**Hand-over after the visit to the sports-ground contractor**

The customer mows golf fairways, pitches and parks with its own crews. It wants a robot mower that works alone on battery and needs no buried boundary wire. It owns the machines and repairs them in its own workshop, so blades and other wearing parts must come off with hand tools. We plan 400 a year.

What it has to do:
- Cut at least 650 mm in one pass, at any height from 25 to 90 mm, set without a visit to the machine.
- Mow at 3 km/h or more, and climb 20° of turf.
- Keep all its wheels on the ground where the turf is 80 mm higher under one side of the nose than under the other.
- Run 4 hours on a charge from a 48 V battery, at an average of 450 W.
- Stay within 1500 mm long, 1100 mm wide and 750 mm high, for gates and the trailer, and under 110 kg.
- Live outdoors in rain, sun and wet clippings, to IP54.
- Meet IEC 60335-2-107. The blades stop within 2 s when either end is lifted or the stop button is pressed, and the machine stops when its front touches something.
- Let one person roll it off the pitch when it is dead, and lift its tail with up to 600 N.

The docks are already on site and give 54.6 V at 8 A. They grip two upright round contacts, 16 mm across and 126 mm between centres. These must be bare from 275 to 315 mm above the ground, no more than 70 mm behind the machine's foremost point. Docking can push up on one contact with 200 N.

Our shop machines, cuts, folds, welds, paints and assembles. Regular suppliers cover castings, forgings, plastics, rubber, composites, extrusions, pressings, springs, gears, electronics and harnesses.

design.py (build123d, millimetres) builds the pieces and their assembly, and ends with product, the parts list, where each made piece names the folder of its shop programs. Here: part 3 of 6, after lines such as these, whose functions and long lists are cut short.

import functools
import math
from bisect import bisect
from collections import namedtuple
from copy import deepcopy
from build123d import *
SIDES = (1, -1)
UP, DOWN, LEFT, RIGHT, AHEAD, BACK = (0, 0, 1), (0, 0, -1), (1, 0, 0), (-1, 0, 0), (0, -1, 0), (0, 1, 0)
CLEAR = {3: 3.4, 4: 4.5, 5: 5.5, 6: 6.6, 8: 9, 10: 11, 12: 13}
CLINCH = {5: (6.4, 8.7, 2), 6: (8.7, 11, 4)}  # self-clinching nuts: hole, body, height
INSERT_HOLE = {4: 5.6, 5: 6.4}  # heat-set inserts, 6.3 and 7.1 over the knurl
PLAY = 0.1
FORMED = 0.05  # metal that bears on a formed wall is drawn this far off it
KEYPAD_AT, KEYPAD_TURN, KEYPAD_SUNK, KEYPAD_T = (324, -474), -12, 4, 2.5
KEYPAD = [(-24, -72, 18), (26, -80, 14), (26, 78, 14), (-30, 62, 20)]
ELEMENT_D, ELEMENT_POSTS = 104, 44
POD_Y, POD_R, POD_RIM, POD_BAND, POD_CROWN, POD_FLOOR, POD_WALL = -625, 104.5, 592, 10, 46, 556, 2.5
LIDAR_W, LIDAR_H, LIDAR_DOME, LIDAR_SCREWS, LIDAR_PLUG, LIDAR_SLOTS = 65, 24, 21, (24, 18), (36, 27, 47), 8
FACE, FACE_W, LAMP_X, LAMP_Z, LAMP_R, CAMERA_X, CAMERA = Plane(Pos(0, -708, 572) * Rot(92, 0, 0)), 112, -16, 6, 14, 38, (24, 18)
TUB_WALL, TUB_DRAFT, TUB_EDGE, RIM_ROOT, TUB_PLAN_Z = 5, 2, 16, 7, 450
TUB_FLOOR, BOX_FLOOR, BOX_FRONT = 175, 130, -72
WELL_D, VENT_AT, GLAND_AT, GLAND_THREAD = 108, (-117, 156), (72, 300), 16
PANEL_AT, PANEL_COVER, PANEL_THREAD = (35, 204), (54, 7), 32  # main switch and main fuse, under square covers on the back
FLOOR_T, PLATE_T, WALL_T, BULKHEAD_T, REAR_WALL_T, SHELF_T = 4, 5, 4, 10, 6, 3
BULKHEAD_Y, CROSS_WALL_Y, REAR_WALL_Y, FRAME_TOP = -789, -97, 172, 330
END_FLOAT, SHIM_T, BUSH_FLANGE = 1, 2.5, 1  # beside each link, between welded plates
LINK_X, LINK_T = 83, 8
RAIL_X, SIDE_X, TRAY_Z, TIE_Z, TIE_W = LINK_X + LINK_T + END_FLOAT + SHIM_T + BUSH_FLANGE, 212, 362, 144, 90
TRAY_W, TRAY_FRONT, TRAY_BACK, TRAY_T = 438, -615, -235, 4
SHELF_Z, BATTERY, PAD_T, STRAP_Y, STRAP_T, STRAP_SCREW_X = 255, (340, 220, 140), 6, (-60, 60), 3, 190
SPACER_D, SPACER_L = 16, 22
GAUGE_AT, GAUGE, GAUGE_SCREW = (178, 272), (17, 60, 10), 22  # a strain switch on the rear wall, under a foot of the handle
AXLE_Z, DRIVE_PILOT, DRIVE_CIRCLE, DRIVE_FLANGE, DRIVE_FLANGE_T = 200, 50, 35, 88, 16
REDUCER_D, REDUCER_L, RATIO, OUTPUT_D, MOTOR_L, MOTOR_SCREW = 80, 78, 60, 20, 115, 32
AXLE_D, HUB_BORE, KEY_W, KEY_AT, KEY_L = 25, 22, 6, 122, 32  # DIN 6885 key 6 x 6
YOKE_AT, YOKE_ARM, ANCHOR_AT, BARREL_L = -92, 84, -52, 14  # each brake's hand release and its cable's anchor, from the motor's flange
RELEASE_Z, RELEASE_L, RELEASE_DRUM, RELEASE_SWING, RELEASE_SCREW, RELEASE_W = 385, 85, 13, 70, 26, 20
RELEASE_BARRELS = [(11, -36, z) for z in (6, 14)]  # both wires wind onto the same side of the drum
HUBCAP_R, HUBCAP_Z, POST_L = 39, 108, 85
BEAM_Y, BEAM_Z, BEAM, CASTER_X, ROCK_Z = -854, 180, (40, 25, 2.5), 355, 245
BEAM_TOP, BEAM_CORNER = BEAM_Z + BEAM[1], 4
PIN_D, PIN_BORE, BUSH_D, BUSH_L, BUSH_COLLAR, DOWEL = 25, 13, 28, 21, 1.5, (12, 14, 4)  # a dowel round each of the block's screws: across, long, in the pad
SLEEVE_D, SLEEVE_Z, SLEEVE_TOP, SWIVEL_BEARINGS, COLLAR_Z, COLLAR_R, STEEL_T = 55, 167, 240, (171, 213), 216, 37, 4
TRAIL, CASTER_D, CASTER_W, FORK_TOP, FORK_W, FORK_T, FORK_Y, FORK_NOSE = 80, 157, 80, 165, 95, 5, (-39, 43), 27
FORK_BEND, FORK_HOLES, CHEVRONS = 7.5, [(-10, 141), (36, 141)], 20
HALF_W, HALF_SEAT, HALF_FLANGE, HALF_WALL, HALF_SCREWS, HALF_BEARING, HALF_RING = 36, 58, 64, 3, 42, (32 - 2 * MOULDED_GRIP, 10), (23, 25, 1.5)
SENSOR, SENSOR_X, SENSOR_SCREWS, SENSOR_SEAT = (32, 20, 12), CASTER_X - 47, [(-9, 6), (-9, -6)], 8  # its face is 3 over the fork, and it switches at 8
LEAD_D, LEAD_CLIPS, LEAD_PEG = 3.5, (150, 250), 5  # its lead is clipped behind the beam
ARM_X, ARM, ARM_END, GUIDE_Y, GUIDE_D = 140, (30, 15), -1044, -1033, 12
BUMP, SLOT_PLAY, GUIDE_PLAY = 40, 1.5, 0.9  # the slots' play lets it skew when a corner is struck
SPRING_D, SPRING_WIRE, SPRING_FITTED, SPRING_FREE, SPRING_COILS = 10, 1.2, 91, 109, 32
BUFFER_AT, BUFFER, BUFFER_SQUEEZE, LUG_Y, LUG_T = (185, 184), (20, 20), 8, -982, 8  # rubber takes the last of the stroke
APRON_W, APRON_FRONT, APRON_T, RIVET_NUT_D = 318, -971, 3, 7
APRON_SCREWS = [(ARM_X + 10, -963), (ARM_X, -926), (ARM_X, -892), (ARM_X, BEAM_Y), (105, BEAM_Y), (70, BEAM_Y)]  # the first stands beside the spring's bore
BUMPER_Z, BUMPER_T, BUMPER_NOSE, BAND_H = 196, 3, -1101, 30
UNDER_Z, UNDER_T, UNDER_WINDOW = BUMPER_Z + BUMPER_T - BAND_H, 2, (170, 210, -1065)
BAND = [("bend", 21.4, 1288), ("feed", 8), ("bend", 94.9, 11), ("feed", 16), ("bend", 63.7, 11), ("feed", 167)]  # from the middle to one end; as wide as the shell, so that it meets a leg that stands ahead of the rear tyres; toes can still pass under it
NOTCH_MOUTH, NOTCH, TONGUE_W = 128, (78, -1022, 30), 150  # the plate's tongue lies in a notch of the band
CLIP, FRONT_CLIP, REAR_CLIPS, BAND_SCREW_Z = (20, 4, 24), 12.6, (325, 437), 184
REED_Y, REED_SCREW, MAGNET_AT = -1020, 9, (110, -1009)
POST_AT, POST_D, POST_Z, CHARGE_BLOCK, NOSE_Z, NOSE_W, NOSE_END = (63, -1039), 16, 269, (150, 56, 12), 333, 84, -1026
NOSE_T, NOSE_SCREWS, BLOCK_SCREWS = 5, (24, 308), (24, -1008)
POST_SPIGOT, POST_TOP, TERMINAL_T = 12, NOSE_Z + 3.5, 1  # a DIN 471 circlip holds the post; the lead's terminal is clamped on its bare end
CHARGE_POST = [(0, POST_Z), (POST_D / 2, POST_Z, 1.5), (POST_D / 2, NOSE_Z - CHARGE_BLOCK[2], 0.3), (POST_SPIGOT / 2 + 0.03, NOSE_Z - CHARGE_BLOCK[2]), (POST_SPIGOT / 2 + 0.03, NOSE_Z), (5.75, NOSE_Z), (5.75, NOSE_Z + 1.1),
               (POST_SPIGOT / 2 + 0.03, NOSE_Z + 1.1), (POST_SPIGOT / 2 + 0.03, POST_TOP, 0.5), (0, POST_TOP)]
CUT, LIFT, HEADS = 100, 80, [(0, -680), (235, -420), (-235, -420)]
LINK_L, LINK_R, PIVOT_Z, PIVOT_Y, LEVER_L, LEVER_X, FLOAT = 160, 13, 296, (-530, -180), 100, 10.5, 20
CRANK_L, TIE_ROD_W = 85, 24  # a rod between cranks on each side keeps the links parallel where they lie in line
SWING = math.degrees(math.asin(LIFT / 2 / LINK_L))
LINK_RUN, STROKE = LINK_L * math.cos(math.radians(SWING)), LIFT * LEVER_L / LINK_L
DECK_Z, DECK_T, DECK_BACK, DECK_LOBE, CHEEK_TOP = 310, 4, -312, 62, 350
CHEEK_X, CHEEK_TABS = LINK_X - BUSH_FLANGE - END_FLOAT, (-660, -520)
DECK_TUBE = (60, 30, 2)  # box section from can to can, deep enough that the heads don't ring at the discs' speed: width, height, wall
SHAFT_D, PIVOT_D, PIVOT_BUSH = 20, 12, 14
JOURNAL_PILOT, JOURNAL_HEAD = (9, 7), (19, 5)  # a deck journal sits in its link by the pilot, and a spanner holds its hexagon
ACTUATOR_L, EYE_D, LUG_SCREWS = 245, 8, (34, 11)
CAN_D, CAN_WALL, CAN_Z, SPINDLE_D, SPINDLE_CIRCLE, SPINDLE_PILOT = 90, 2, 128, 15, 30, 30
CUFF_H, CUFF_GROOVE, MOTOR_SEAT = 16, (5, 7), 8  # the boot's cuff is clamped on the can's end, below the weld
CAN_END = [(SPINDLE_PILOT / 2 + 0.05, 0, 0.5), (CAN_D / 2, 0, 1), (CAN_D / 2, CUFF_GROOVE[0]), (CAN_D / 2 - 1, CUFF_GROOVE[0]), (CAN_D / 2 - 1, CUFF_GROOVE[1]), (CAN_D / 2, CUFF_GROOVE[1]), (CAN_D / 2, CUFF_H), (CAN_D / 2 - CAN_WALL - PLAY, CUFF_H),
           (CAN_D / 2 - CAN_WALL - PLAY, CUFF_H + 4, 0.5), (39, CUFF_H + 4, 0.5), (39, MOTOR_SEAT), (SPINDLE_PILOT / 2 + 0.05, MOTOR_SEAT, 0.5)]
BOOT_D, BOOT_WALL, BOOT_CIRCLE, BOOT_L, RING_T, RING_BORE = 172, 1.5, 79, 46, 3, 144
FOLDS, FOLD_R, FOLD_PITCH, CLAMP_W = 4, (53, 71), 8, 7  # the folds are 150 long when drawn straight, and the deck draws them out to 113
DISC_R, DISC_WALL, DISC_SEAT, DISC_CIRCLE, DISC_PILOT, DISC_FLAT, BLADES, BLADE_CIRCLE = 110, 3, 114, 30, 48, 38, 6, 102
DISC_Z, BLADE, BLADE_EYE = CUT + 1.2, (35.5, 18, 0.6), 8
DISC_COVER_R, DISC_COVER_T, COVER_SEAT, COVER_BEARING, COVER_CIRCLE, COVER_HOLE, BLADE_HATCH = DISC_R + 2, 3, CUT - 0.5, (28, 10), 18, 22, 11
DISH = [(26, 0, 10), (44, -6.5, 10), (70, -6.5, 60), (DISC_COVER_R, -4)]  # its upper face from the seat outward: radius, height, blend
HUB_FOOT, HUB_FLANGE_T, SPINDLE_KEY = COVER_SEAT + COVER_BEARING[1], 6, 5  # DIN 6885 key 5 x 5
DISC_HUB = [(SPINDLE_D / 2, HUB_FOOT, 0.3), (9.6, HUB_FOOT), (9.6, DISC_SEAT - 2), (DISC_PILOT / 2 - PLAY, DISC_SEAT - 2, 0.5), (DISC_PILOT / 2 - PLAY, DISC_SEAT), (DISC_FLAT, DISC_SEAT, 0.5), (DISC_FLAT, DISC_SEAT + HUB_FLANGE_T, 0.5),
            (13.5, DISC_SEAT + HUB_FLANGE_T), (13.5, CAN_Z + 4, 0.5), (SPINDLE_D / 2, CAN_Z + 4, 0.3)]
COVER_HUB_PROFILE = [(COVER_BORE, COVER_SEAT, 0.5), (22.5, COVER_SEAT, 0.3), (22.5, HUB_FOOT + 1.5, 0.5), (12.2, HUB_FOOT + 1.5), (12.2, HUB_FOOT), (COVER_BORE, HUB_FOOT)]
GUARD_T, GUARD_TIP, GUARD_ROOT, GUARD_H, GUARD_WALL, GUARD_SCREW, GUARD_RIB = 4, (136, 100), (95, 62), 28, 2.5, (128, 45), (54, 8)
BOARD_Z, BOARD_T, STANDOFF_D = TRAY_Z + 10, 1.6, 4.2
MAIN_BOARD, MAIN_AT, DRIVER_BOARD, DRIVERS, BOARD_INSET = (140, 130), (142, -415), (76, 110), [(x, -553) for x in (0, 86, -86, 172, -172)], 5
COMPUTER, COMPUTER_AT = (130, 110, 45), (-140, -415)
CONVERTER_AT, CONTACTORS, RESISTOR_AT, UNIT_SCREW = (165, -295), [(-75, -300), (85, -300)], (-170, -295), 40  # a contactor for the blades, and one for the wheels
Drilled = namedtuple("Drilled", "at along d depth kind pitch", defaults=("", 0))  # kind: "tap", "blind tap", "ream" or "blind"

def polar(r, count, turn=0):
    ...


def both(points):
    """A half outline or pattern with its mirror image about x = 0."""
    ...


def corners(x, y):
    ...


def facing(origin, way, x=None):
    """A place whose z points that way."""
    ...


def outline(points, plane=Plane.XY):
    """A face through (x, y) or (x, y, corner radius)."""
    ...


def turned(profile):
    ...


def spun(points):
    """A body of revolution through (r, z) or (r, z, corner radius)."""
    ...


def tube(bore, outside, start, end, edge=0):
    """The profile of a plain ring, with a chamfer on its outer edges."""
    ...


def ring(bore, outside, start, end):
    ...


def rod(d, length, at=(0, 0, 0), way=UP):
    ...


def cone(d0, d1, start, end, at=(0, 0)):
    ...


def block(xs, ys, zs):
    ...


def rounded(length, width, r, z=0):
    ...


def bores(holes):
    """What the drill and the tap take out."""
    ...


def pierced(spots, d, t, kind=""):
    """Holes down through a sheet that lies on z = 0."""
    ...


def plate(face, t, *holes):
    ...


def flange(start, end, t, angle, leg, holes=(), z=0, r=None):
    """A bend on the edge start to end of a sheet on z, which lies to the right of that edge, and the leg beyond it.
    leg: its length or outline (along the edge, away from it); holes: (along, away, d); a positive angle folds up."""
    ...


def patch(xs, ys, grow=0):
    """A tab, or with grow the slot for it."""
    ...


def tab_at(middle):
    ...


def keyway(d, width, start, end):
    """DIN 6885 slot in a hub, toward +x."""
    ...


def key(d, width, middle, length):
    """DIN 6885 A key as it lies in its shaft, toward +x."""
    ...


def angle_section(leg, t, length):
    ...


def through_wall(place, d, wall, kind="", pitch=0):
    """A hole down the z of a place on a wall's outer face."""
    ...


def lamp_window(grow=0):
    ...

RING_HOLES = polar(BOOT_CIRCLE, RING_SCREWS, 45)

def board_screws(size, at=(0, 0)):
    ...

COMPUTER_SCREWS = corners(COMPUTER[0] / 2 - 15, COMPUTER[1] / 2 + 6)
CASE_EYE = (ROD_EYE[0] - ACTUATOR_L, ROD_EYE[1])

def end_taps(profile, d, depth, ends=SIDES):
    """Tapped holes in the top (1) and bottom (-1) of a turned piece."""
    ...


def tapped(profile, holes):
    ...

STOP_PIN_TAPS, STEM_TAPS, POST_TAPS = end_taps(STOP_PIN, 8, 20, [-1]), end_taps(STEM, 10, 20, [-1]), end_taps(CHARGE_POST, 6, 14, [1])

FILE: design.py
def make_caster_tyre():
    crown_r, inside = CASTER_D / 2 - 3, HALF_W - HALF_WALL
    half = [(HALF_SEAT, inside), (HALF_FLANGE + 0.3, inside), (HALF_FLANGE + 0.8, CASTER_W / 2 - 1), (crown_r, CASTER_W / 2, 8)]
    root = Wire.make_polygon([(crown_r - 1.7, u, v) for u, v in ((-9.5, -8), (0.5, -8), (9.5, 0), (0.5, 8), (-9.5, 8), (-0.5, 0))])
    top = Pos(5) * root.offset_2d(-1.5, kind=Kind.INTERSECTION)
    nearest = lambda edge, t: min((Vector(v) for v in top.vertices()), key=lambda v: (v - edge @ t).length)
    lug = Solid(Shell([Face(root), Face(top), *[Face(Wire.make_polygon([e @ 0, e @ 1, nearest(e, 1), nearest(e, 0)])) for e in root.edges()]])) & rod(CASTER_D, 30, (0, 0, -15))
    lugs = [Pos(0, 0, z) * Rot(0, 0, 360 * (n + k / 2) / CHEVRONS) * Rot(180 * (1 - k % 2), 0, 0) * lug for n in range(CHEVRONS) for k, z in enumerate((-27, -9, 9, 27))]
    with BuildPart() as tyre:
        add(spun([*half, *[(p[0], -p[1], *p[2:]) for p in reversed(half)]]))
        add(lugs)
    return tyre.part


CASTER_SPACER, CASTER_TUBE = tube(12.2, 18, HALF_W, FORK_W / 2 - FORK_T, 0.3), tube(12.2, 18, 10 - HALF_W, HALF_W - 10, 0.3)


def make_caster_spacer():
    return turned(CASTER_SPACER)


def make_caster_tube():
    return turned(CASTER_TUBE)


# ---- Bumper and charging posts

BEAM_FRONT = BEAM_Y - BEAM[0] / 2
SPRING_SEAT = GUIDE_Y + GUIDE_D / 2 + SPRING_FITTED


def arm_holes():
    """The same for the left and the right arm."""
    holes = [Drilled((0, ARM_END, ARM[1] / 2), BACK, SPRING_D + 1, SPRING_SEAT - ARM_END - 0.3, "blind")]
    holes += [Drilled((x, y, 0), UP, 5, 8, "blind tap") for x, y in both([(x - ARM_X, y) for x, y in APRON_SCREWS if y != BEAM_Y])]
    return holes + [Drilled((s * ARM[0] / 2, REED_Y + t * REED_SCREW, 4.5), (-s, 0, 0), 3, (ARM[0] - GUIDE_D - SLOT_PLAY) / 2 + 0.5, "tap") for s in SIDES for t in SIDES]


def guide_slot():
    with BuildSketch() as slot:
        with Locations((0, GUIDE_Y + BUMP / 2)):
            SlotCenterToCenter(BUMP - SLOT_PLAY + 0.02, GUIDE_D + SLOT_PLAY, rotation=90)
    return slot.face()


def make_bumper_arm():
    with BuildPart() as arm:
        add(block((-ARM[0] / 2, ARM[0] / 2), (ARM_END, BEAM_FRONT), (0, ARM[1])))
        extrude(guide_slot(), amount=ARM[1], dir=UP, mode=Mode.SUBTRACT)
        add(bores(arm_holes()), mode=Mode.SUBTRACT)
    return arm.part


def lug_holes():
    return pierced([(BUFFER_AT[0] - ARM_X - ARM[0] / 2, BUFFER_AT[1] - BEAM_Z - ARM[1] / 2)], 6, LUG_T, "tap")


def make_buffer_lug():
    reach, high = BUFFER_AT[0] - ARM_X - ARM[0] / 2 + BUFFER[0] / 2, ARM[1] / 2
    return plate(outline([(0, -high), (10, -high - 6), (reach, -high - 6, 6), (reach, high - 1, 6), (0, high - 1)]), LUG_T, lug_holes())


def make_buffer_stop():
    return angle_section(*CLIP)


def make_gusset():
    return plate(outline([(BEAM_FRONT, BEAM_Z + 4), (BEAM_FRONT, BEAM_TOP), (BEAM_FRONT - 10, BEAM_TOP, 4), (BEAM_FRONT - 48, BEAM_Z + 16, 3), (BEAM_FRONT - 48, BEAM_Z + 4, 2)]), STEEL_T)


def make_apron():
    shape = outline(both([(APRON_W / 2, APRON_FRONT, 8), (APRON_W / 2, BEAM_Y + BEAM[0] / 2, 8)]))
    return plate(shape, APRON_T, pierced(both(APRON_SCREWS), CLEAR[5] + 0.5, APRON_T))


def band_path(inside):
    """Half of the bumper's band, inside its middle line by so much: (start, middle or None, end) of each run."""
    spot, heading, runs = Vector(0, BUMPER_NOSE + BUMPER_T / 2 + inside), Vector(1, 0), []
    for kind, size, *r in BAND:
        if kind == "feed":
            runs.append((spot, None, spot + heading * size))
        else:
            centre = Axis(spot + Vector(-heading.Y, heading.X) * (r[0] - inside), UP)
            runs.append((spot, *(centre.position + (spot - centre.position).rotate(Axis.Z, size * k) for k in (0.5, 1))))
            heading = heading.rotate(Axis.Z, size)
        spot = runs[-1][2]
    return runs


def band_edges(inside):
    runs = band_path(inside)
    flip = lambda p: Vector(-p.X, p.Y)
    edges = [Edge.make_three_point_arc(flip(runs[0][2]), runs[0][0], runs[0][2])]
    for run in runs[1:]:
        for a, m, b in (run, [p and flip(p) for p in run]):
            edges.append(Edge.make_three_point_arc(a, m, b) if m else Edge.make_line(a, b))
    return edges, runs[-1][2]


def band_places():
    """On the band's inner face at each of its screws, z pointing out."""
    r, a = BAND[0][2] - BUMPER_T / 2, math.radians(FRONT_CLIP)
    front = [((s * r * math.sin(a), BUMPER_NOSE + BUMPER_T + r * (1 - math.cos(a)), BAND_SCREW_Z), (s * math.sin(a), -math.cos(a), 0)) for s in SIDES]
    rear = [((s * x, band_path(BUMPER_T / 2)[-1][2].Y, BAND_SCREW_Z), BACK) for s in SIDES for x in REAR_CLIPS]
    return [facing(at, way, UP) for at, way in front + rear]


def band_holes():
    return [through_wall(at * Pos(0, 0, BUMPER_T), CLEAR[4] + 0.5, BUMPER_T) for at in band_places()]


def make_bumper_band():
    (outer, a), (inner, b) = band_edges(-BUMPER_T / 2), band_edges(BUMPER_T / 2)
    ends = [Edge.make_line((s * a.X, a.Y), (s * b.X, b.Y)) for s in SIDES]
    with BuildPart() as band:
        extrude(Pos(0, 0, BUMPER_Z + BUMPER_T - BAND_H) * Face(Wire(outer + inner + ends)), amount=BAND_H, dir=UP)
        add([*bores(band_holes()), block((-TONGUE_W / 2 - 0.5, TONGUE_W / 2 + 0.5), (BUMPER_NOSE - 1, BUMPER_NOSE + 10), (BUMPER_Z, BUMPER_Z + BUMPER_T))], mode=Mode.SUBTRACT)
    return band.part


def bumper_sheet(gap, t, *waste):
    edges, end = band_edges(BUMPER_T / 2 + gap)
    notch = outline(both([(200, end.Y + 9), (200, end.Y), (NOTCH_MOUTH, end.Y, 25), NOTCH]))
    return plate(Face(Wire([*edges, Edge.make_line(end, (-end.X, end.Y))])) - [notch, *waste], t, pierced(both([(ARM_X, GUIDE_Y)]), CLEAR[8] - 0.5, t))


def make_bumper_plate():
    r = BAND[0][2] + BUMPER_T / 2
    with BuildPart() as bumper:
        add(bumper_sheet(0.6, BUMPER_T))
        extrude(Pos(0, BUMPER_NOSE + r) * Face(Wire.make_circle(r)) & patch((-TONGUE_W / 2, TONGUE_W / 2), (BUMPER_NOSE - 1, BUMPER_NOSE + 10)), amount=BUMPER_T, dir=UP)
    return bumper.part


def make_bumper_cover():
    """Welded into the band's lower edge; its two windows open to the rear."""
    near, far, front = UNDER_WINDOW
    return bumper_sheet(0, UNDER_T, *[outline([(s * near, front, 10), (s * far, front, 10), (s * far, BEAM_Y), (s * near, BEAM_Y)]) for s in SIDES])


def clip_holes():
    return [Drilled((BUMPER_Z - BAND_SCREW_Z, 0, 0), BACK, 4, CLIP[1], "tap")]


def make_band_clip():
    with BuildPart() as clip:
        add(angle_section(*CLIP))
        add(bores(clip_holes()), mode=Mode.SUBTRACT)
    return clip.part


GUIDE = [(0, UNDER_Z + UNDER_T), (10, UNDER_Z + UNDER_T, 0.5), (10, BEAM_Z - GUIDE_PLAY), (GUIDE_D / 2, BEAM_Z - GUIDE_PLAY), (GUIDE_D / 2, BUMPER_Z, 0.3), (0, BUMPER_Z)]
GUIDE_TAPS = [Drilled((0, 0, BUMPER_Z), DOWN, 8, BUMPER_Z - GUIDE[0][1], "tap")]


def make_guide_bush():
    return tapped(GUIDE, GUIDE_TAPS)


def make_glide_washer():
    return ring(GUIDE_D + 0.5, 28, BEAM_Z + ARM[1], BUMPER_Z)


def make_bumper_spring():
    return ring(SPRING_D - 2 * SPRING_WIRE, SPRING_D, 0, SPRING_FITTED)


NOSE_ROOT = BULKHEAD_Y - SPACER_L


def make_nose_arm():
    t, half, root = NOSE_T, NOSE_W / 2, NOSE_ROOT - 2 * NOSE_T
    with BuildPart() as arm:
        add(plate(outline(both([(half, NOSE_END, 6), (half, root)])), t, pierced(both([BLOCK_SCREWS]), CLEAR[5], t)))
        add(flange((-half, root), (half, root), t, -90, 34, [(half + s * NOSE_SCREWS[0], NOSE_Z - t - NOSE_SCREWS[1], CLEAR[8]) for s in SIDES]))
    return arm.part


CHARGE_Y = POST_AT[1] - 12 + CHARGE_BLOCK[1] / 2


def charge_holes():
    return pierced(both([POST_AT]), POST_SPIGOT, CHARGE_BLOCK[2], "drill") + pierced(both([BLOCK_SCREWS]), 5, CHARGE_BLOCK[2], "tap")


def make_charge_block():
    return plate(Pos(0, CHARGE_Y) * rounded(*CHARGE_BLOCK[:2], 10), CHARGE_BLOCK[2], charge_holes())


def make_charge_post():
    return tapped(CHARGE_POST, POST_TAPS)


# ---- Deck and lift

PIN_Y, PIN_Z = [y - LINK_RUN for y in PIVOT_Y], PIVOT_Z + LIFT / 2
TIE_Y, TIE_PIN_Z = [y - CRANK_L * math.sin(math.radians(SWING)) for y in PIVOT_Y], PIVOT_Z - CRANK_L * math.cos(math.radians(SWING))
DECK_TOP = DECK_Z + DECK_T


def make_deck_plate():
    x, y = HEADS[1]
    spine = CHEEK_X
    shape = both([(spine, HEADS[0][1] - DECK_LOBE, 40), (spine, y - DECK_LOBE, 1), (x + DECK_LOBE, y - DECK_LOBE, 50), (x + DECK_LOBE, y + DECK_LOBE, 50), (spine, y + DECK_LOBE, 1), (spine, DECK_BACK, 4)])
    waste = [Pos(0, -540) * rounded(40, 140, 19), Pos(0, -355) * rounded(100, 44, 20), *[patch((s * spine, s * (spine - PLATE_T)), tab_at(y), PLAY) for s in SIDES for y in CHEEK_TABS]]
    return plate(outline(shape) - waste, DECK_T, pierced(HEADS, CAN_D + 0.4, DECK_T))


COPE_R = CAN_D / 2 + 0.05
COPE = math.floor(math.sqrt(COPE_R ** 2 - (DECK_TUBE[0] / 2) ** 2)) + 2  # from a can's axis to the sawn end
CROSS_TUBE, SPINE_TUBE = (COPE - HEADS[1][0], HEADS[1][0] - COPE), (0, HEADS[1][1] - DECK_TUBE[0] / 2 - HEADS[0][1] - COPE)


def deck_tube(start, end, cans):
    """Box section along x, coped for cans that stand at these x."""
    w, h, wall = DECK_TUBE
    with BuildPart() as part:
        extrude(Plane.YZ.offset(start) * (Pos(0, h / 2) * (rounded(w, h, wall + 0.5) - rounded(w - 2 * wall, h - 2 * wall, 0.5))), amount=end - start)
        add([rod(2 * COPE_R, h, (x, 0, 0)) for x in cans], mode=Mode.SUBTRACT)
    return part.part


def make_cross_tube():
    return deck_tube(*CROSS_TUBE, [x for x, _ in HEADS[1:]])


def make_spine_tube():
    return deck_tube(*SPINE_TUBE, [SPINE_TUBE[1] + COPE])


def cheek_holes():
    return pierced([(y, PIN_Z) for y in PIN_Y], PIVOT_BUSH, PLATE_T, "ream")


def make_deck_cheek():
    shape = outline([(PIN_Y[0] - 17, DECK_TOP), (PIN_Y[1] + 17, DECK_TOP), (PIN_Y[1] + 17, CHEEK_TOP, 10), (PIN_Y[0] - 17, CHEEK_TOP, 10)])
    notch = patch([HEADS[1][1] + s * DECK_TUBE[0] / 2 for s in SIDES], (DECK_Z, DECK_TOP + DECK_TUBE[1]), PLAY)
    return plate(shape + [patch(tab_at(y), (DECK_Z, DECK_TOP)) for y in CHEEK_TABS] - notch, PLATE_T, cheek_holes())


def tie_rod_holes():
    return pierced([(y, 0) for y in TIE_Y], PIVOT_BUSH, PLATE_T, "ream")


def make_tie_rod():
    return plate(Pos(sum(TIE_Y) / 2, 0) * rounded(TIE_Y[1] - TIE_Y[0] + TIE_ROD_W + 2, TIE_ROD_W, 10), PLATE_T, tie_rod_holes())


CAN_L = DECK_TOP + DECK_TUBE[1] + 3 - CAN_Z - CUFF_H


def make_motor_can():
    return ring(CAN_D - 2 * CAN_WALL, CAN_D, 0, CAN_L)


def can_end_holes():
    return pierced(polar(SPINDLE_CIRCLE, 4, 45), CLEAR[5], MOTOR_SEAT)


def make_can_end():
    return tapped(CAN_END, can_end_holes())


def link_holes(rear):
    return pierced([(LINK_L, 0), (0, CRANK_L)], JOURNAL_PILOT[0], LINK_T, "ream") + pierced([(0, 0)] * (not rear), 6, LINK_T, "tap")


def link_plate(holes):
    with BuildPart() as link:
        with BuildSketch():
            SlotCenterPoint((LINK_L / 2, 0), (0, 0), 2 * LINK_R)
            SlotCenterPoint((0, CRANK_L / 2), (0, 0), 2 * LINK_R)
            Circle(SHAFT_D / 2 + 9)
        extrude(amount=LINK_T)
        add(bores(holes), mode=Mode.SUBTRACT)
    return link.part


def make_front_link():
    return link_plate(link_holes(False))


def make_rear_link():
    return link_plate(link_holes(True) + pierced([(0, 0)], SHAFT_D + 0.2, LINK_T))


CROSS_SHAFT = [(0, -LINK_X - LINK_T), (SHAFT_D / 2, -LINK_X - LINK_T, 0.5), (SHAFT_D / 2, LINK_X + LINK_T, 0.5), (0, LINK_X + LINK_T)]
CROSS_SHAFT_TAPS = end_taps(CROSS_SHAFT, 6, 12)


def make_cross_shaft():
    return tapped(CROSS_SHAFT, CROSS_SHAFT_TAPS)


def make_lever():
    with BuildPart() as lever:
        with BuildSketch():
            add(outline([(-19, -19, 18), (19, -19, 18), (14, LEVER_L + 13, 10), (-FLOAT - 13, LEVER_L + 13, 10), (-FLOAT - 13, LEVER_L - 13, 10), (-14, LEVER_L - 22, 10)]))
            Circle(SHAFT_D / 2 + PLAY, mode=Mode.SUBTRACT)
            SlotCenterPoint((-FLOAT / 2, LEVER_L), (0, LEVER_L), EYE_D + 0.2, mode=Mode.SUBTRACT)  # lets the deck float up over a bump
        extrude(amount=STEEL_T)
    return lever.part


def make_actuator_lug():
    t, start = STEEL_T, LEVER_X + 2 * STEEL_T
    high = CASE_EYE[1] - TRAY_Z - TRAY_T - 2 * t
    with BuildPart() as lug:
        add(plate(outline([(start, -20), (LUG_SCREWS[0] + 9, -20, 5), (LUG_SCREWS[0] + 9, 20, 5), (start, 20)]), t, pierced([(LUG_SCREWS[0], s * LUG_SCREWS[1]) for s in SIDES], CLEAR[5], t)))
        add(flange((start, -20), (start, 20), t, 90, [(0, 0), (40, 0), (33, high + 12, 10), (7, high + 12, 10)], [(20, high, EYE_D + 0.2)]))
    return lug.part


EYE_END = LEVER_X + STEEL_T + 0.3
CLEVIS_PIN = [(0, -EYE_END - 3), (7, -EYE_END - 3, 0.5), (7, -EYE_END), (EYE_D / 2 - 0.03, -EYE_END), (EYE_D / 2 - 0.03, EYE_END), (3, EYE_END), (3, EYE_END + 0.8), (EYE_D / 2 - 0.03, EYE_END + 0.8), (EYE_D / 2 - 0.03, EYE_END + 3.5, 0.8), (0, EYE_END + 3.5)]
DECK_JOURNAL_L = PLATE_T + BUSH_FLANGE + 2 * END_FLOAT
JOURNAL_L = DECK_JOURNAL_L + SHIM_T
JOURNAL = [(3.1, 0), (PIVOT_D / 2 - 0.03, 0, 0.3), (PIVOT_D / 2 - 0.03, JOURNAL_L), (10, JOURNAL_L), (10, JOURNAL_L + 2.5, 0.5), (3.1, JOURNAL_L + 2.5)]
DECK_JOURNAL_END = DECK_JOURNAL_L + JOURNAL_HEAD[1]

DECK_JOURNAL = [(0, -JOURNAL_PILOT[1]), (JOURNAL_PILOT[0] / 2 - 0.02, -JOURNAL_PILOT[1], 0.3), (JOURNAL_PILOT[0] / 2 - 0.02, 0), (PIVOT_D / 2 - 0.03, 0, 0.2), (PIVOT_D / 2 - 0.03, DECK_JOURNAL_L),
                (10.5, DECK_JOURNAL_L), (10.5, DECK_JOURNAL_END, 0.5), (0, DECK_JOURNAL_END)]
DECK_JOURNAL_TAPS = [Drilled((0, 0, -JOURNAL_PILOT[1]), UP, 6, JOURNAL_PILOT[1] + DECK_JOURNAL_END, "tap")]  # its screw comes from outside, and clamps the link


def make_clevis_pin():
    return turned(CLEVIS_PIN)


def make_journal():
    return turned(JOURNAL)


def make_deck_journal():
    with BuildPart() as journal:
        add(tapped(DECK_JOURNAL, DECK_JOURNAL_TAPS))
        add(hexagon(JOURNAL_HEAD[0], -JOURNAL_PILOT[1], DECK_JOURNAL_END), mode=Mode.INTERSECT)
    return journal.part


def boot_wall(side):
    """The outside (1) or inside (-1) of the bellows, from under its flange down to the end of its cuff."""
    half, top, cuff, bend = side * BOOT_WALL / 2, -BOOT_WALL / 2, CAN_D / 2 + BOOT_WALL / 2, FOLD_PITCH / 4 - 0.05
    points = []
    for k in range(2 * FOLDS):
        way = 1 if k % 2 else -1  # round a crest, or a root
        r, z = FOLD_R[k % 2] + half - way * BOOT_WALL / 2, top - k * FOLD_PITCH / 2
        points += [(r, z + way * half, bend + way * half), (r, z - FOLD_PITCH / 2 - way * half, bend + way * half)]
    return [*points, (cuff + half, top - FOLDS * FOLD_PITCH - half, 2 - half), (cuff + half, -BOOT_L)]


def boot_room():
    """All inside the bellows; a bead in its cuff lies in the groove of the can's end."""
    *folds, end = boot_wall(-1)
    low, high = [CAN_Z - TUB_FLOOR + z for z in (CUFF_GROOVE[0] + PLAY, CUFF_GROOVE[1] - PLAY)]
    return [*folds, (end[0], high), (end[0] - 0.8, high - 0.4), (end[0] - 0.8, low + 0.4), (end[0], low), end]


def make_boot():
    """A bellows, screwed under the tub and clamped on the can's end."""
    w = BOOT_WALL
    with BuildPart() as boot:
        add(spun([(BOOT_D / 2, 0), (BOOT_D / 2, -w), *boot_wall(1), *boot_room()[::-1]]))
        add([rod(CLEAR[4], w, (x, y, 0), DOWN) for x, y in RING_HOLES], mode=Mode.SUBTRACT)
    return boot.part


def make_boot_ring():
    return plate(Face(Wire.make_circle(BOOT_D / 2 + 1), [Wire.make_circle(RING_BORE / 2)]), RING_T, pierced(RING_HOLES, CLEAR[4], RING_T))


def guard_plate_holes():
    return pierced(corners(*GUARD_SCREW), 4, GUARD_T, "tap")


def make_guard_plate():
    with BuildPart() as guard:
        with BuildSketch():
            Circle(DISC_R + 2)
            add([outline([(s * 70, -62), (s * GUARD_ROOT[0], -GUARD_ROOT[1]), (s * GUARD_TIP[0], -GUARD_TIP[1], 2), (s * GUARD_TIP[0], GUARD_TIP[1], 2), (s * GUARD_ROOT[0], GUARD_ROOT[1]), (s * 70, 62)]) for s in SIDES])
            Circle(SPINDLE_PILOT / 2, mode=Mode.SUBTRACT)
        extrude(amount=GUARD_T)
        add(bores(guard_plate_holes() + pierced(polar(SPINDLE_CIRCLE, 4, 45), CLEAR[5], GUARD_T)), mode=Mode.SUBTRACT)
    return guard.part


def make_mudguard():
    (tx, ty), (rx, ry), w = GUARD_TIP, GUARD_ROOT, GUARD_WALL
    plan = outline([(tx, -ty), (tx, ty), (rx, ry), (rx, -ry)])
    inside = outline([(tx - w, -ty + 2.6 * w), (tx - w, ty - 2.6 * w), (rx - 10, ry - 12.6), (rx - 10, 12.6 - ry)], Plane.XY.offset(-GUARD_H - 1))
    with BuildPart() as guard:
        extrude(-plan, amount=GUARD_H, taper=0.7)
        extrude(inside, amount=GUARD_H + 1 - w, taper=0.7, mode=Mode.SUBTRACT)
        extrude([outline([(s * GUARD_RIB[0] + u * half, z) for u, half, z in ((-1, 0.9, -1), (1, 0.9, -1), (1, 0.75, -GUARD_RIB[1]), (-1, 0.75, -GUARD_RIB[1]))], Plane.YZ.offset(rx + 1)) for s in SIDES], amount=tx - rx - 2, dir=LEFT)
        extrude(outline([(rx - 1, -6), (tx - 4, -GUARD_H - 0.1), (rx - 1, -GUARD_H - 0.1)], Plane.XZ), amount=ty, both=True, mode=Mode.SUBTRACT)
        add([rod(CLEAR[4], w, (GUARD_SCREW[0], s * GUARD_SCREW[1], 0), DOWN) for s in SIDES], mode=Mode.SUBTRACT)
    return guard.part


DISC_SCREWS, DISC_COVER_SCREWS, BLADE_PIVOTS = polar(DISC_CIRCLE, 4, 45), polar(COVER_CIRCLE, 4), polar(BLADE_CIRCLE, BLADES, 30)


def disc_hub_holes():
    return [Drilled((x, y, DISC_SEAT), UP, 4, HUB_FLANGE_T, "tap") for x, y in DISC_SCREWS]


def make_disc_hub():
    with BuildPart() as hub:
        add(turned(DISC_HUB))
        add([*bores(disc_hub_holes()), keyway(SPINDLE_D, SPINDLE_KEY, HUB_FOOT, CAN_Z + 4)], mode=Mode.SUBTRACT)
    return hub.part


def make_disc():
    w = DISC_WALL
    section = [(DISC_PILOT / 2, DISC_SEAT - w), (DISC_FLAT, DISC_SEAT - w), (72, DISC_Z), (DISC_R, DISC_Z), (DISC_R - 0.2, DISC_Z + 8), (DISC_R - 2.2, DISC_Z + 8), (DISC_R - 2.4, DISC_Z + w), (72.3, DISC_Z + w), (DISC_FLAT + 0.3, DISC_SEAT), (DISC_PILOT / 2, DISC_SEAT)]
    rib = Solid.extrude(outline(both([(1, DISC_Z + 1), (0.85, DISC_Z + 9)]), Plane.YZ.offset(40)), (BLADE_CIRCLE - 43, 0, 0)) - turned([(0, 0), (80, 0), (80, DISC_Z), (72, DISC_Z + 1), (DISC_FLAT, DISC_SEAT - 1), (0, DISC_SEAT - 1)])
    with BuildPart() as disc:
        add(turned(section))
        with PolarLocations(0, BLADES, start_angle=30):
            add(rib)
        add([cone(13, 12.6, DISC_Z + 1, DISC_Z + 9.5, at) for at in BLADE_PIVOTS])
        add([rod(INSERT_HOLE[4], 10, (*at, DISC_Z)) for at in BLADE_PIVOTS] + [rod(CLEAR[4], w, (*at, DISC_SEAT), DOWN) for at in DISC_SCREWS], mode=Mode.SUBTRACT)
    return disc.part


def dish_face(below, beyond=0):
    """The cover's upper face, or one so far below it, as (r, z, blend) from the axis to beyond its rim."""
    spots = [Vector(0, 0), *[Vector(r, z) for r, z, *_ in DISH]]
    ways = [(b - a).normalized() for a, b in zip(spots, spots[1:])]
    points = [(0, COVER_SEAT - below)]
    for spot, a, b, row in zip(spots[1:], ways, ways[1:], DISH):
        moved = spot + (a + b).cross(Vector(UP)) * (below / (1 + a.dot(b)))
        points.append((moved.X, COVER_SEAT + moved.Y, row[2] + math.copysign(below, a.cross(b).Z) if below else row[2]))
    return [*points, (DISC_COVER_R + beyond, COVER_SEAT + spots[-1].Y + (beyond * ways[-1].Y - below) / ways[-1].X)]


def disc_cover_holes():
    """The last lets a screwdriver through to each blade's screw in turn."""
    spots = [((0, 0), COVER_HOLE), *[(at, CLEAR[4]) for at in DISC_COVER_SCREWS], (BLADE_PIVOTS[1], BLADE_HATCH)]
    return [Drilled((*at, COVER_SEAT), DOWN, d, 12) for at, d in spots]


def make_disc_cover():
    with BuildPart() as cover:
        add(spun([*dish_face(0), *dish_face(DISC_COVER_T)[::-1]]))
        add(bores(disc_cover_holes()), mode=Mode.SUBTRACT)
    return cover.part


def cover_hub_holes():
    return [Drilled((x, y, COVER_SEAT), UP, 4, COVER_BEARING[1] + 1.5, "tap") for x, y in DISC_COVER_SCREWS]


def make_cover_hub():
    return tapped(COVER_HUB_PROFILE, cover_hub_holes())


def bare_board(size):
    return plate(rounded(*size, 3), BOARD_T, pierced(board_screws(size), 3.2, BOARD_T))


def make_main_board():
    return bare_board(MAIN_BOARD)


def make_driver_board():
    return bare_board(DRIVER_BOARD)


# ---- Standard parts

def hexagon(flats, start, end):
    with BuildPart() as part:
        with BuildSketch(Plane.XY.offset(start)):
            RegularPolygon(flats / 2, 6, major_radius=False)
        extrude(amount=end - start)
    return part.part


def screw(kind, d, length):
    """ISO 4762 cap, ISO 7380 button, ISO 7045 pan, ISO 4017 hexagon, or thread-forming."""
    across, high = {"cap": {3: (5.5, 3), 4: (7, 4), 5: (8.5, 5), 6: (10, 6), 8: (13, 8), 10: (16, 10)}, "button": {3: (5.7, 1.65), 4: (7.6, 2.2), 5: (9.5, 2.75), 6: (10.5, 3.3), 8: (14, 4.4), 10: (17.5, 5.5)},
                    "pan": {3: (5.6, 2.4), 4: (8, 3.1)}, "hexagon": {8: (13, 5.3), 10: (16, 6.4), 12: (18, 7.5)}, "tapping": {4.2: (8, 3.49)}}[kind][d]
    r, tip = across / 2, [(0.4, -length), (d / 2, 3.36 - length)] if kind == "tapping" else [(d / 2 - 0.12 * d, -length), (d / 2, 0.12 * d - length)]
    head = {"cap": [(r, 0), (r, high - 0.3), (r - 0.3, high)], "button": [(r, 0), (r, 0.15 * high), (0.85 * r, 0.5 * high), (0.45 * r, high)], "hexagon": [(d / 2, high)]}.get(kind, [(r, 0), (r, 0.5 * high), (0.62 * r, high)])
    with BuildPart() as part:
        add(turned([(0, -length), *tip, *[(d / 2, 0)] * (kind != "hexagon"), *head, (0, high)]))
        if kind == "hexagon":
            add(hexagon(across, 0, high))
        elif kind in ("cap", "button"):
            add(hexagon(d * (0.8 if kind == "cap" else 0.6), 0.4 * high, high), mode=Mode.SUBTRACT)
        else:
            add([block((-a, a), (-b, b), (0.45 * high, high)) for a, b in ((0.5 * r, 0.4), (0.4, 0.5 * r))], mode=Mode.SUBTRACT)
    return part.part


def washered(kind, d, length, outside, t):
    """A screw with a captive washer; z = 0 is the washer's bearing face."""
    return Pos(0, 0, t) * screw(kind, d, length) + rod(outside, t)


def nut(d, flats, high, collar=0):
    with BuildPart() as part:
        add([hexagon(flats, 0, high), *([cone(0.94 * flats, 0.8 * flats, high, high + collar)] if collar else [])])
        add(rod(d, high + collar), mode=Mode.SUBTRACT)
    return part.part


def washer(bore, outside, t):
    return ring(bore, outside, 0, t)


def clinch_nut(d):
    hole, body, high = CLINCH[d]
    return turned([(d / 2, -0.9), (hole / 2, -0.9), (hole / 2, 0), (body / 2, 0), (body / 2, high), (d / 2, high)])


def insert(d, length):
    return ring(d, INSERT_HOLE[d], -length, 0)


def collared_insert(d, length, collar, closed=0):
    """A heat-set insert whose collar stands between two formed walls."""
    r, top = collar[0] / 2, collar[1] - FORMED
    end = [(d / 2, closed - length), (0, closed - length), (0, -length)] if closed else [(d / 2, -length)]
    return turned([*end, (INSERT_HOLE[d] / 2, -length), (INSERT_HOLE[d] / 2, FORMED), (r, FORMED), (r, top), (d / 2, top)])


def bearing(name, part):
    bore, land, outside, width = {"6905": (25, 30.2, 42, 9), "6005": (25, 32, 47, 12), "6201": (12, 18.4, 32, 10), "3902": (SPINDLE_D, 19.4, *COVER_BEARING)}[name]
    a, b = width / 3, 2 * width / 3
    if part == "inner":
        return turned([(bore / 2, 0), (land / 2, 0), (land / 2, a), (land / 2 + 2, a), (land / 2 + 2, b), (land / 2, b), (land / 2, width), (bore / 2, width)])
    r, groove, a, b = land / 2 + 0.25, land / 2 + 2.03, a - 0.05, b + 0.05
    return turned([(r, 0), (outside / 2, 0), (outside / 2, width), (r, width), (r, b), (groove, b), (groove, a), (r, a)])


def flanged_bush(bore, outside, collar, t, length):
    return turned([(bore / 2, t), (collar / 2, t), (collar / 2, 0), (outside / 2, 0), (outside / 2, t - length), (bore / 2, t - length)])


def circlip(bore, outside, t):
    with BuildPart() as part:
        add(washer(bore, outside, t))
        add(block((0, outside), (-bore / 8, bore / 8), (0, t)), mode=Mode.SUBTRACT)
    return part.part


def spring_dowel():
    """ISO 13337: a slit sleeve, through which a screw passes."""
    d, length, _ = DOWEL
    with BuildPart() as part:
        add(turned(tube(d - 2, d, 0, length, 0.5)))
        add(block((0, d), (-0.5, 0.5), (0, length)), mode=Mode.SUBTRACT)
    return part.part


def ear_clamp():
    r = CAN_D / 2 + BOOT_WALL - 0.2
    return ring(2 * r, 2 * r + 1.2, 0, CLAMP_W) + block((r + 0.3, r + 4), (-3, 3), (0, CLAMP_W))


def ring_terminal():
    with BuildPart() as part:
        add([rod(12, TERMINAL_T), block((-2.5, 2.5), (0, 12), (0, TERMINAL_T)), rod(6, 9, (0, 10, 3), BACK)])
        add(rod(6.4, TERMINAL_T), mode=Mode.SUBTRACT)
    return part.part


def buffer():
    return turned([(0, -LUG_T), (3, -LUG_T), (3, 0), (BUFFER[0] / 2, 0), (BUFFER[0] / 2, BUFFER[1], 2), (0, BUFFER[1])])


def gland(bore):
    r = GLAND_THREAD / 2
    with BuildPart() as part:
        add([turned([(0, -8), (r, -8), (r, 5.5), (r + 2, 5.5), (r + 2, 17), (r - 1, 22), (0, 22)]), hexagon(GLAND_THREAD + 3, 0, 3.5)])
        add(rod(bore, 30, (0, 0, -8)), mode=Mode.SUBTRACT)
    return part.part


def vent_plug():
    """Its thread ends flush with the floor, so that water runs into it."""
    return turned([(0, -TUB_WALL), (6, -TUB_WALL), (6, 0), (8.5, 0), (8.5, 6, 1.5), (0, 6)])


def lead_clip():
    """z = 0 is the face that it is pushed into; the lead runs along x."""
    with BuildPart() as part:
        add([block((-4, 4), (-4, 4), (0, 7)), turned([(0, -8), (1.8, -8), (LEAD_PEG / 2 + 0.3, -BEAM[2]), (LEAD_PEG / 2, -BEAM[2]), (LEAD_PEG / 2, 0), (0, 0)])])
        add([rod(LEAD_D, 8, (-4, 0, 4), LEFT), block((-1, 1), (-4, 4), (-8, 0))], mode=Mode.SUBTRACT)
    return part.part


def grommet(d, t):
    r = d / 2
    return turned([(r - 3, -2), (r + 1.2, -2), (r + 1.2, 0), (r, 0), (r, t), (r + 3, t), (r + 3, t + 2), (r - 3, t + 2)])


def cover_post():
    with BuildPart() as part:
        add([hexagon(17, 0, POST_L), rod(10, 18, way=DOWN)])
        add(rod(10, 22, (0, 0, POST_L), DOWN), mode=Mode.SUBTRACT)
    return part.part


def blade():
    length, width, t = BLADE
    with BuildPart() as part:
        extrude(outline(both([(width / 2, 0), (width / 2, 0.1), (width / 2 - 1.8, t)]), Plane.YZ.offset(-BLADE_EYE)), amount=length, dir=LEFT)
        add([rod(5.8, t, (x, 0, 0)) for x in (0, length - 2 * BLADE_EYE)], mode=Mode.SUBTRACT)
    return part.part


def blade_screw():
    step = DISC_Z - CUT
    with BuildPart() as part:
        add(turned([(0, -7), (2, -7), (2, 0), (2.8, 0), (2.8, step), (5, step), (5, step + 2, 0.8), (0, step + 2)]))
        add([block((-a, a), (-b, b), (step + 0.8, step + 2)) for a, b in ((2.4, 0.4), (0.4, 2.4))], mode=Mode.SUBTRACT)
    return part.part


# ---- Bought units where the covers hide them

REDUCER_BACK = -PLATE_T - REDUCER_L


def reducer_case():
    with BuildPart() as part:
        add([rod(REDUCER_D, REDUCER_L - 14, (0, 0, -PLATE_T), DOWN), rod(DRIVE_PILOT - 0.04, 2.8, (0, 0, -PLATE_T))])
        extrude(rounded(REDUCER_D, REDUCER_D, 8, REDUCER_BACK), amount=14, dir=UP)
        add([rod(OUTPUT_D + 0.2, 20, (0, 0, -20)), rod(58, 40, (0, 0, -20), DOWN), rod(30.2, 24, (0, 0, REDUCER_BACK)), rod(36.4, 3.2, (0, 0, -60), DOWN), rod(50, 3, (0, 0, REDUCER_BACK))], mode=Mode.SUBTRACT)
        add([rod(6, 14, (x, y, -PLATE_T), DOWN) for x, y in polar(DRIVE_CIRCLE, 4)] + [rod(5, 14, (x, y, REDUCER_BACK)) for x, y in corners(MOTOR_SCREW, MOTOR_SCREW)], mode=Mode.SUBTRACT)
    return part.part


def reducer_output():
    with BuildPart() as part:
        add([turned([(0, -59.8), (28.8, -59.8), (28.8, -20.2), (OUTPUT_D / 2, -20.2), (OUTPUT_D / 2, 30, 1), (0, 30)]), key(OUTPUT_D, KEY_W, 16, 25)])
    return part.part


def reducer_input():
    with BuildPart() as part:
        add(turned([(7, REDUCER_BACK + 4), (15, REDUCER_BACK + 4), (15, -63), (18, -63), (18, -60), (0, -60), (0, -62), (7, -62)]))
        add(keyway(14, 5, REDUCER_BACK, -62), mode=Mode.SUBTRACT)
    return part.part


def wheel_motor():
    """Flange, stator, brake and encoder cover; z = 0 is the flange's face, and the release cable's anchor points along x."""
    with BuildPart() as part:
        extrude(rounded(REDUCER_D, REDUCER_D, 8, -8), amount=8, dir=UP)
        add(turned([(0, -MOTOR_L), (30, -MOTOR_L, 3), (30, -104), (36, -104, 1), (36, -79), (34, -79), (34, -76), (38, -76, 1), (38, -8), (24.98, -8), (24.98, 2.5), (0, 2.5)]))
        add([block((36, YOKE_ARM + 6), (-6, 6), (ANCHOR_AT - 5, ANCHOR_AT)), rod(8, BARREL_L, (YOKE_ARM, 0, ANCHOR_AT))])
        add([rod(14.2, 12, (0, 0, -9)), rod(42, 60, (0, 0, -9), DOWN)] + [rod(CLEAR[5], 8, (x, y, -8)) for x, y in corners(MOTOR_SCREW, MOTOR_SCREW)], mode=Mode.SUBTRACT)
        add([rod(3, BARREL_L + 5, (YOKE_ARM, 0, ANCHOR_AT - 5)), *[rod(6.1, 8, (0, s * 29, YOKE_AT), (0, s, 0)) for s in SIDES]], mode=Mode.SUBTRACT)
    return part.part


def brake_lever():
    """The brake's hand release: a yoke on two pins, and its arm."""
    with BuildPart() as part:
        add(ring(76, 82, YOKE_AT - 5, YOKE_AT + 5) & block((-6, 42), (-42, 42), (YOKE_AT - 5, YOKE_AT + 5)))
        add([block((39, YOKE_ARM + 6), (-5, 5), (YOKE_AT - 2.5, YOKE_AT + 2.5)), *[rod(6, 10, (0, s * 29.1, YOKE_AT), (0, s, 0)) for s in SIDES]])
        add(rod(1.6, 5, (YOKE_ARM, 0, YOKE_AT - 2.5)), mode=Mode.SUBTRACT)
    return part.part


def release_case():
    """z = 0 is the wall that it is screwed to; its two cables leave along -y."""
    with BuildPart() as part:
        add([plate(rounded(2 * RELEASE_SCREW + 14, 20, 6), 4, pierced(both([(RELEASE_SCREW, 0)]), CLEAR[5], 4)), rod(2 * RELEASE_DRUM + 10, RELEASE_W), block((2, 17), (-26, 0), (0, RELEASE_W))])
        add([rod(7, 12, at, BACK) for at in RELEASE_BARRELS])
        add([rod(2 * RELEASE_DRUM + 0.4, RELEASE_W - 5.8, (0, 0, 3)), rod(10.2, 3, (0, 0, RELEASE_W - 3)), *[rod(3, 34, at, BACK) for at in RELEASE_BARRELS]], mode=Mode.SUBTRACT)
    return part.part


def release_lever():
    with BuildPart() as part:
        add([rod(2 * RELEASE_DRUM, RELEASE_W - 6.2, (0, 0, 3.2)), rod(10, 4, (0, 0, RELEASE_W - 3))])
        with BuildSketch(Plane.XY.offset(RELEASE_W + 0.2)):
            SlotCenterPoint(polar(RELEASE_L / 2 - 4, 1, 90 - RELEASE_SWING / 2)[0], (0, 0), 16)
        extrude(amount=6)
    return part.part


def wheel_rotor():
    with BuildPart() as part:
        add([turned([(0, -68.8), (20.7, -68.8), (20.7, -9.2), (7, -9.2), (7, 20, 0.5), (0, 20)]), key(14, 5, 12, 14)])
    return part.part


def blade_motor():
    with BuildPart() as part:
        add(turned([(0, 100), (38, 100, 3), (38, 0, 1), (SPINDLE_PILOT / 2, 0), (SPINDLE_PILOT / 2, -2.5), (0, -2.5)]))
        add([rod(SPINDLE_D + 2.2, 20, (0, 0, -3)), rod(40, 70, (0, 0, 15))] + [rod(5, 12, (x, y, 0)) for x, y in polar(SPINDLE_CIRCLE, 4, 45)], mode=Mode.SUBTRACT)
    return part.part


SPINDLE_END = COVER_SEAT + 0.5 - CAN_Z - MOTOR_SEAT


def blade_rotor():
    r = SPINDLE_D / 2
    with BuildPart() as part:
        add([turned([(0, SPINDLE_END), (r, SPINDLE_END, 0.5), (r, -4), (r + 2, -4), (r + 2, -2.7), (r + 1, -2.7), (r + 1, 15.2), (19.7, 15.2), (19.7, 84.8), (0, 84.8)]), key(SPINDLE_D, SPINDLE_KEY, -14, 16)])
        add(rod(6, 16, (0, 0, SPINDLE_END)), mode=Mode.SUBTRACT)
    return part.part


def actuator_case():
    """Along z from its rear eye, whose pin lies along x."""
    with BuildPart() as part:
        add([rod(20, 38, (0, 0, -10)), rod(30, 98, (0, 0, 60)), rod(34, 70, (38, 0, 60))])
        extrude(Pos(19, 0) * rounded(76, 38, 18, 26), amount=36, dir=UP)
        add([rod(EYE_D, 30, (-15, 0, 0), LEFT), rod(20.2, 100, (0, 0, ACTUATOR_L - 120 - STROKE))], mode=Mode.SUBTRACT)
    return part.part


def actuator_rod():
    with BuildPart() as part:
        add(rod(20, 130, (0, 0, ACTUATOR_L - 120)))
        add(rod(EYE_D, 30, (-15, 0, ACTUATOR_L), LEFT), mode=Mode.SUBTRACT)
    return part.part


def battery():
    with BuildPart() as part:
        extrude(rounded(*BATTERY[:2], 8), amount=BATTERY[2], dir=UP)
        fillet(part.edges().group_by(Axis.Z)[-1], 3)
        add(block((-60, -20), (-105, -78), (BATTERY[2], BATTERY[2] + 18)))  # its 50 A socket
        extrude(outline(both([(65, BATTERY[2]), (65, BATTERY[2] + 38, 14)]) + both([(55, BATTERY[2]), (55, BATTERY[2] + 28, 6)])[::-1], Plane.XZ), amount=11, both=True)  # and its handle
    return part.part


def footed(body, width):
    """A unit on a base with two screw holes."""
    with BuildPart() as part:
        add([plate(rounded(width, 2 * UNIT_SCREW + 14, 5), 4, pierced([(0, s * UNIT_SCREW) for s in SIDES], CLEAR[4], 4)), *body])
    return part.part


def converter():
    return footed([block((-37, 37), (-32, 32), (4, 24)), *[block((x - 1, x + 1), (-32, 32), (24, 32)) for x in range(-35, 36, 10)]], 74)


CONTACTOR_STUDS = [(11, -6), (-11, -6), (0, 13)]  # battery, drivers, resistor


def contactor():
    return footed([rod(44, 46, (0, 0, 4)), *[rod(8, 10, (x, y, 50)) for x, y in CONTACTOR_STUDS]], 44)


def resistor():
    return footed([block((-14, 14), (-32, 32), (4, 26)), *[block((-22, 22), (-32, 32), (z, z + 2)) for z in (9, 15, 21)]], 46)


PANEL_STUDS = (-30, -46)


def panel_unit():
    """A square sealed cover with a thumb lip, on a threaded barrel with two studs in rubber boots; z = 0 is the wall's outer face."""
    side, t = PANEL_COVER
    with BuildPart() as part:
        extrude(rounded(side, side, 3), amount=t, dir=UP)
        chamfer(part.edges().group_by(Axis.Z)[-1], 1)
        add([rod(PANEL_THREAD, 16, way=DOWN), block((-11, 11), (-10, 4), (-54, -16)), *[rod(12, 10, (0, 4, z), BACK) for z in PANEL_STUDS]])
        add(block((-8, 8), (-side / 2, 3 - side / 2), (2, t - 2)), mode=Mode.SUBTRACT)
    return part.part


def lift_sensor():
    """z = 0 lies against the beam; it senses at its +x end, and its lead leaves the other."""
    with BuildPart() as part:
        add(plate(rounded(*SENSOR[:2], 2), SENSOR[2], pierced(SENSOR_SCREWS, CLEAR[3], SENSOR[2])))
        add([rod(6, SENSOR[2], (x, y, SENSOR_SEAT)) for x, y in SENSOR_SCREWS], mode=Mode.SUBTRACT)
    return part.part


def handle_sensor():
    return plate(rounded(*GAUGE[:2], 2), GAUGE[2], pierced([(0, s * GAUGE_SCREW) for s in SIDES], CLEAR[5], GAUGE[2]))


def computer():
    w, l, h = COMPUTER
    with BuildPart() as part:
        add([plate(rounded(w, l + 24, 5), 4, pierced(COMPUTER_SCREWS, CLEAR[4], 4)), block((-w / 2, w / 2), (-l / 2, l / 2), (4, h - 9))])
        add([block((x - 1, x + 1), (-l / 2, l / 2), (h - 9, h)) for x in range(-60, 61, 10)])
    return part.part


def antenna_element():
    with BuildPart() as part:
        add([rod(ELEMENT_D, 2), rod(66, 7, (0, 0, 2)), rod(48, 5, (0, 0, 9)), rod(10, 14, (0, 0, 0), DOWN)])
        add([rod(CLEAR[4], 2, (*at, 0)) for at in polar(ELEMENT_POSTS, 2, 90)], mode=Mode.SUBTRACT)
    return part.part


def lidar_body():
    half, pitch = LIDAR_W / 2, (LIDAR_W - 12) / LIDAR_SLOTS
    slot = [(half + 1, 5), (half - 4, 5), (half - 6, LIDAR_H - 7), (half - 15, LIDAR_H - 3), (half - 15, LIDAR_H), (half + 1, LIDAR_H)]
    with BuildPart() as part:
        extrude(outline(both([(half, 0), (half, LIDAR_H, 6)]), Plane.XZ), amount=half, both=True)
        extrude(rounded(LIDAR_W, LIDAR_W, 4), amount=LIDAR_H, dir=UP, mode=Mode.INTERSECT)
        extrude([outline([(s * x, z) for x, z in slot], Plane.XZ.offset((k - (LIDAR_SLOTS - 1) / 2) * pitch)) for s in SIDES for k in range(LIDAR_SLOTS)], amount=1.8, both=True, mode=Mode.SUBTRACT)
        extrude(Plane.XZ.offset(half - 2) * (Pos(0, LIDAR_H / 2) * rounded(52, 14, 3)), amount=3, dir=AHEAD, mode=Mode.SUBTRACT)
        add([cone(54, 2 * LIDAR_DOME + 4, LIDAR_H - 7, LIDAR_H + 10), block((-LIDAR_PLUG[0] / 2, LIDAR_PLUG[0] / 2), (half, half + LIDAR_PLUG[1]), (0, LIDAR_H - 1))])  # with the hood of its plug
        add([rod(3, 6, (x, y, 0)) for x, y in corners(*LIDAR_SCREWS)], mode=Mode.SUBTRACT)
    return part.part


def lidar_dome():
    return spun([(0, LIDAR_H + 10), (LIDAR_DOME, LIDAR_H + 10), (LIDAR_DOME, 60, LIDAR_DOME - 0.5), (0, 60)])


def camera():
    with BuildPart() as part:
        extrude(rounded(*CAMERA, 3, -POD_WALL), amount=POD_WALL + 0.5, dir=UP)
        add([block((-CAMERA[0] / 2 - 2, CAMERA[0] / 2), (-CAMERA[1] / 2 - 1.5, CAMERA[1] / 2 + 1.5), (-16, -POD_WALL)), cone(12, 9, 0.5, 2)])
    return part.part


def lamp():
    with BuildPart() as part:
        extrude(lamp_window(), amount=POD_WALL, dir=-FACE.z_dir)
        extrude(Pos(FACE.z_dir * -POD_WALL) * lamp_window(2), amount=8, dir=-FACE.z_dir)
    return part.part


DISPLAY = (-8, 0, 20, 38)


def keypad():
    with BuildPart() as part:
        extrude(outline(KEYPAD), amount=KEYPAD_T, dir=UP)
        extrude([Pos(14, y) * rounded(10, 14, 3, KEYPAD_T) for y in (-12, 12, 36)], amount=0.8, dir=UP)
        add([rod(9, 0.8, (x, y - 46, KEYPAD_T)) for x, y in polar(14, 4)] + [rod(4, 0.5, (x, y, KEYPAD_T)) for x in (-16, -6) for y in (30, 39, 48)] + [rod(10, 10, way=DOWN)])
        extrude(Pos(DISPLAY[:2]) * rounded(*DISPLAY[2:], 1, 1), amount=KEYPAD_T, dir=UP, mode=Mode.SUBTRACT)
    return part.part


def display():
    return plate(Pos(DISPLAY[:2]) * rounded(*DISPLAY[2:], 1, 1), KEYPAD_T - 1)
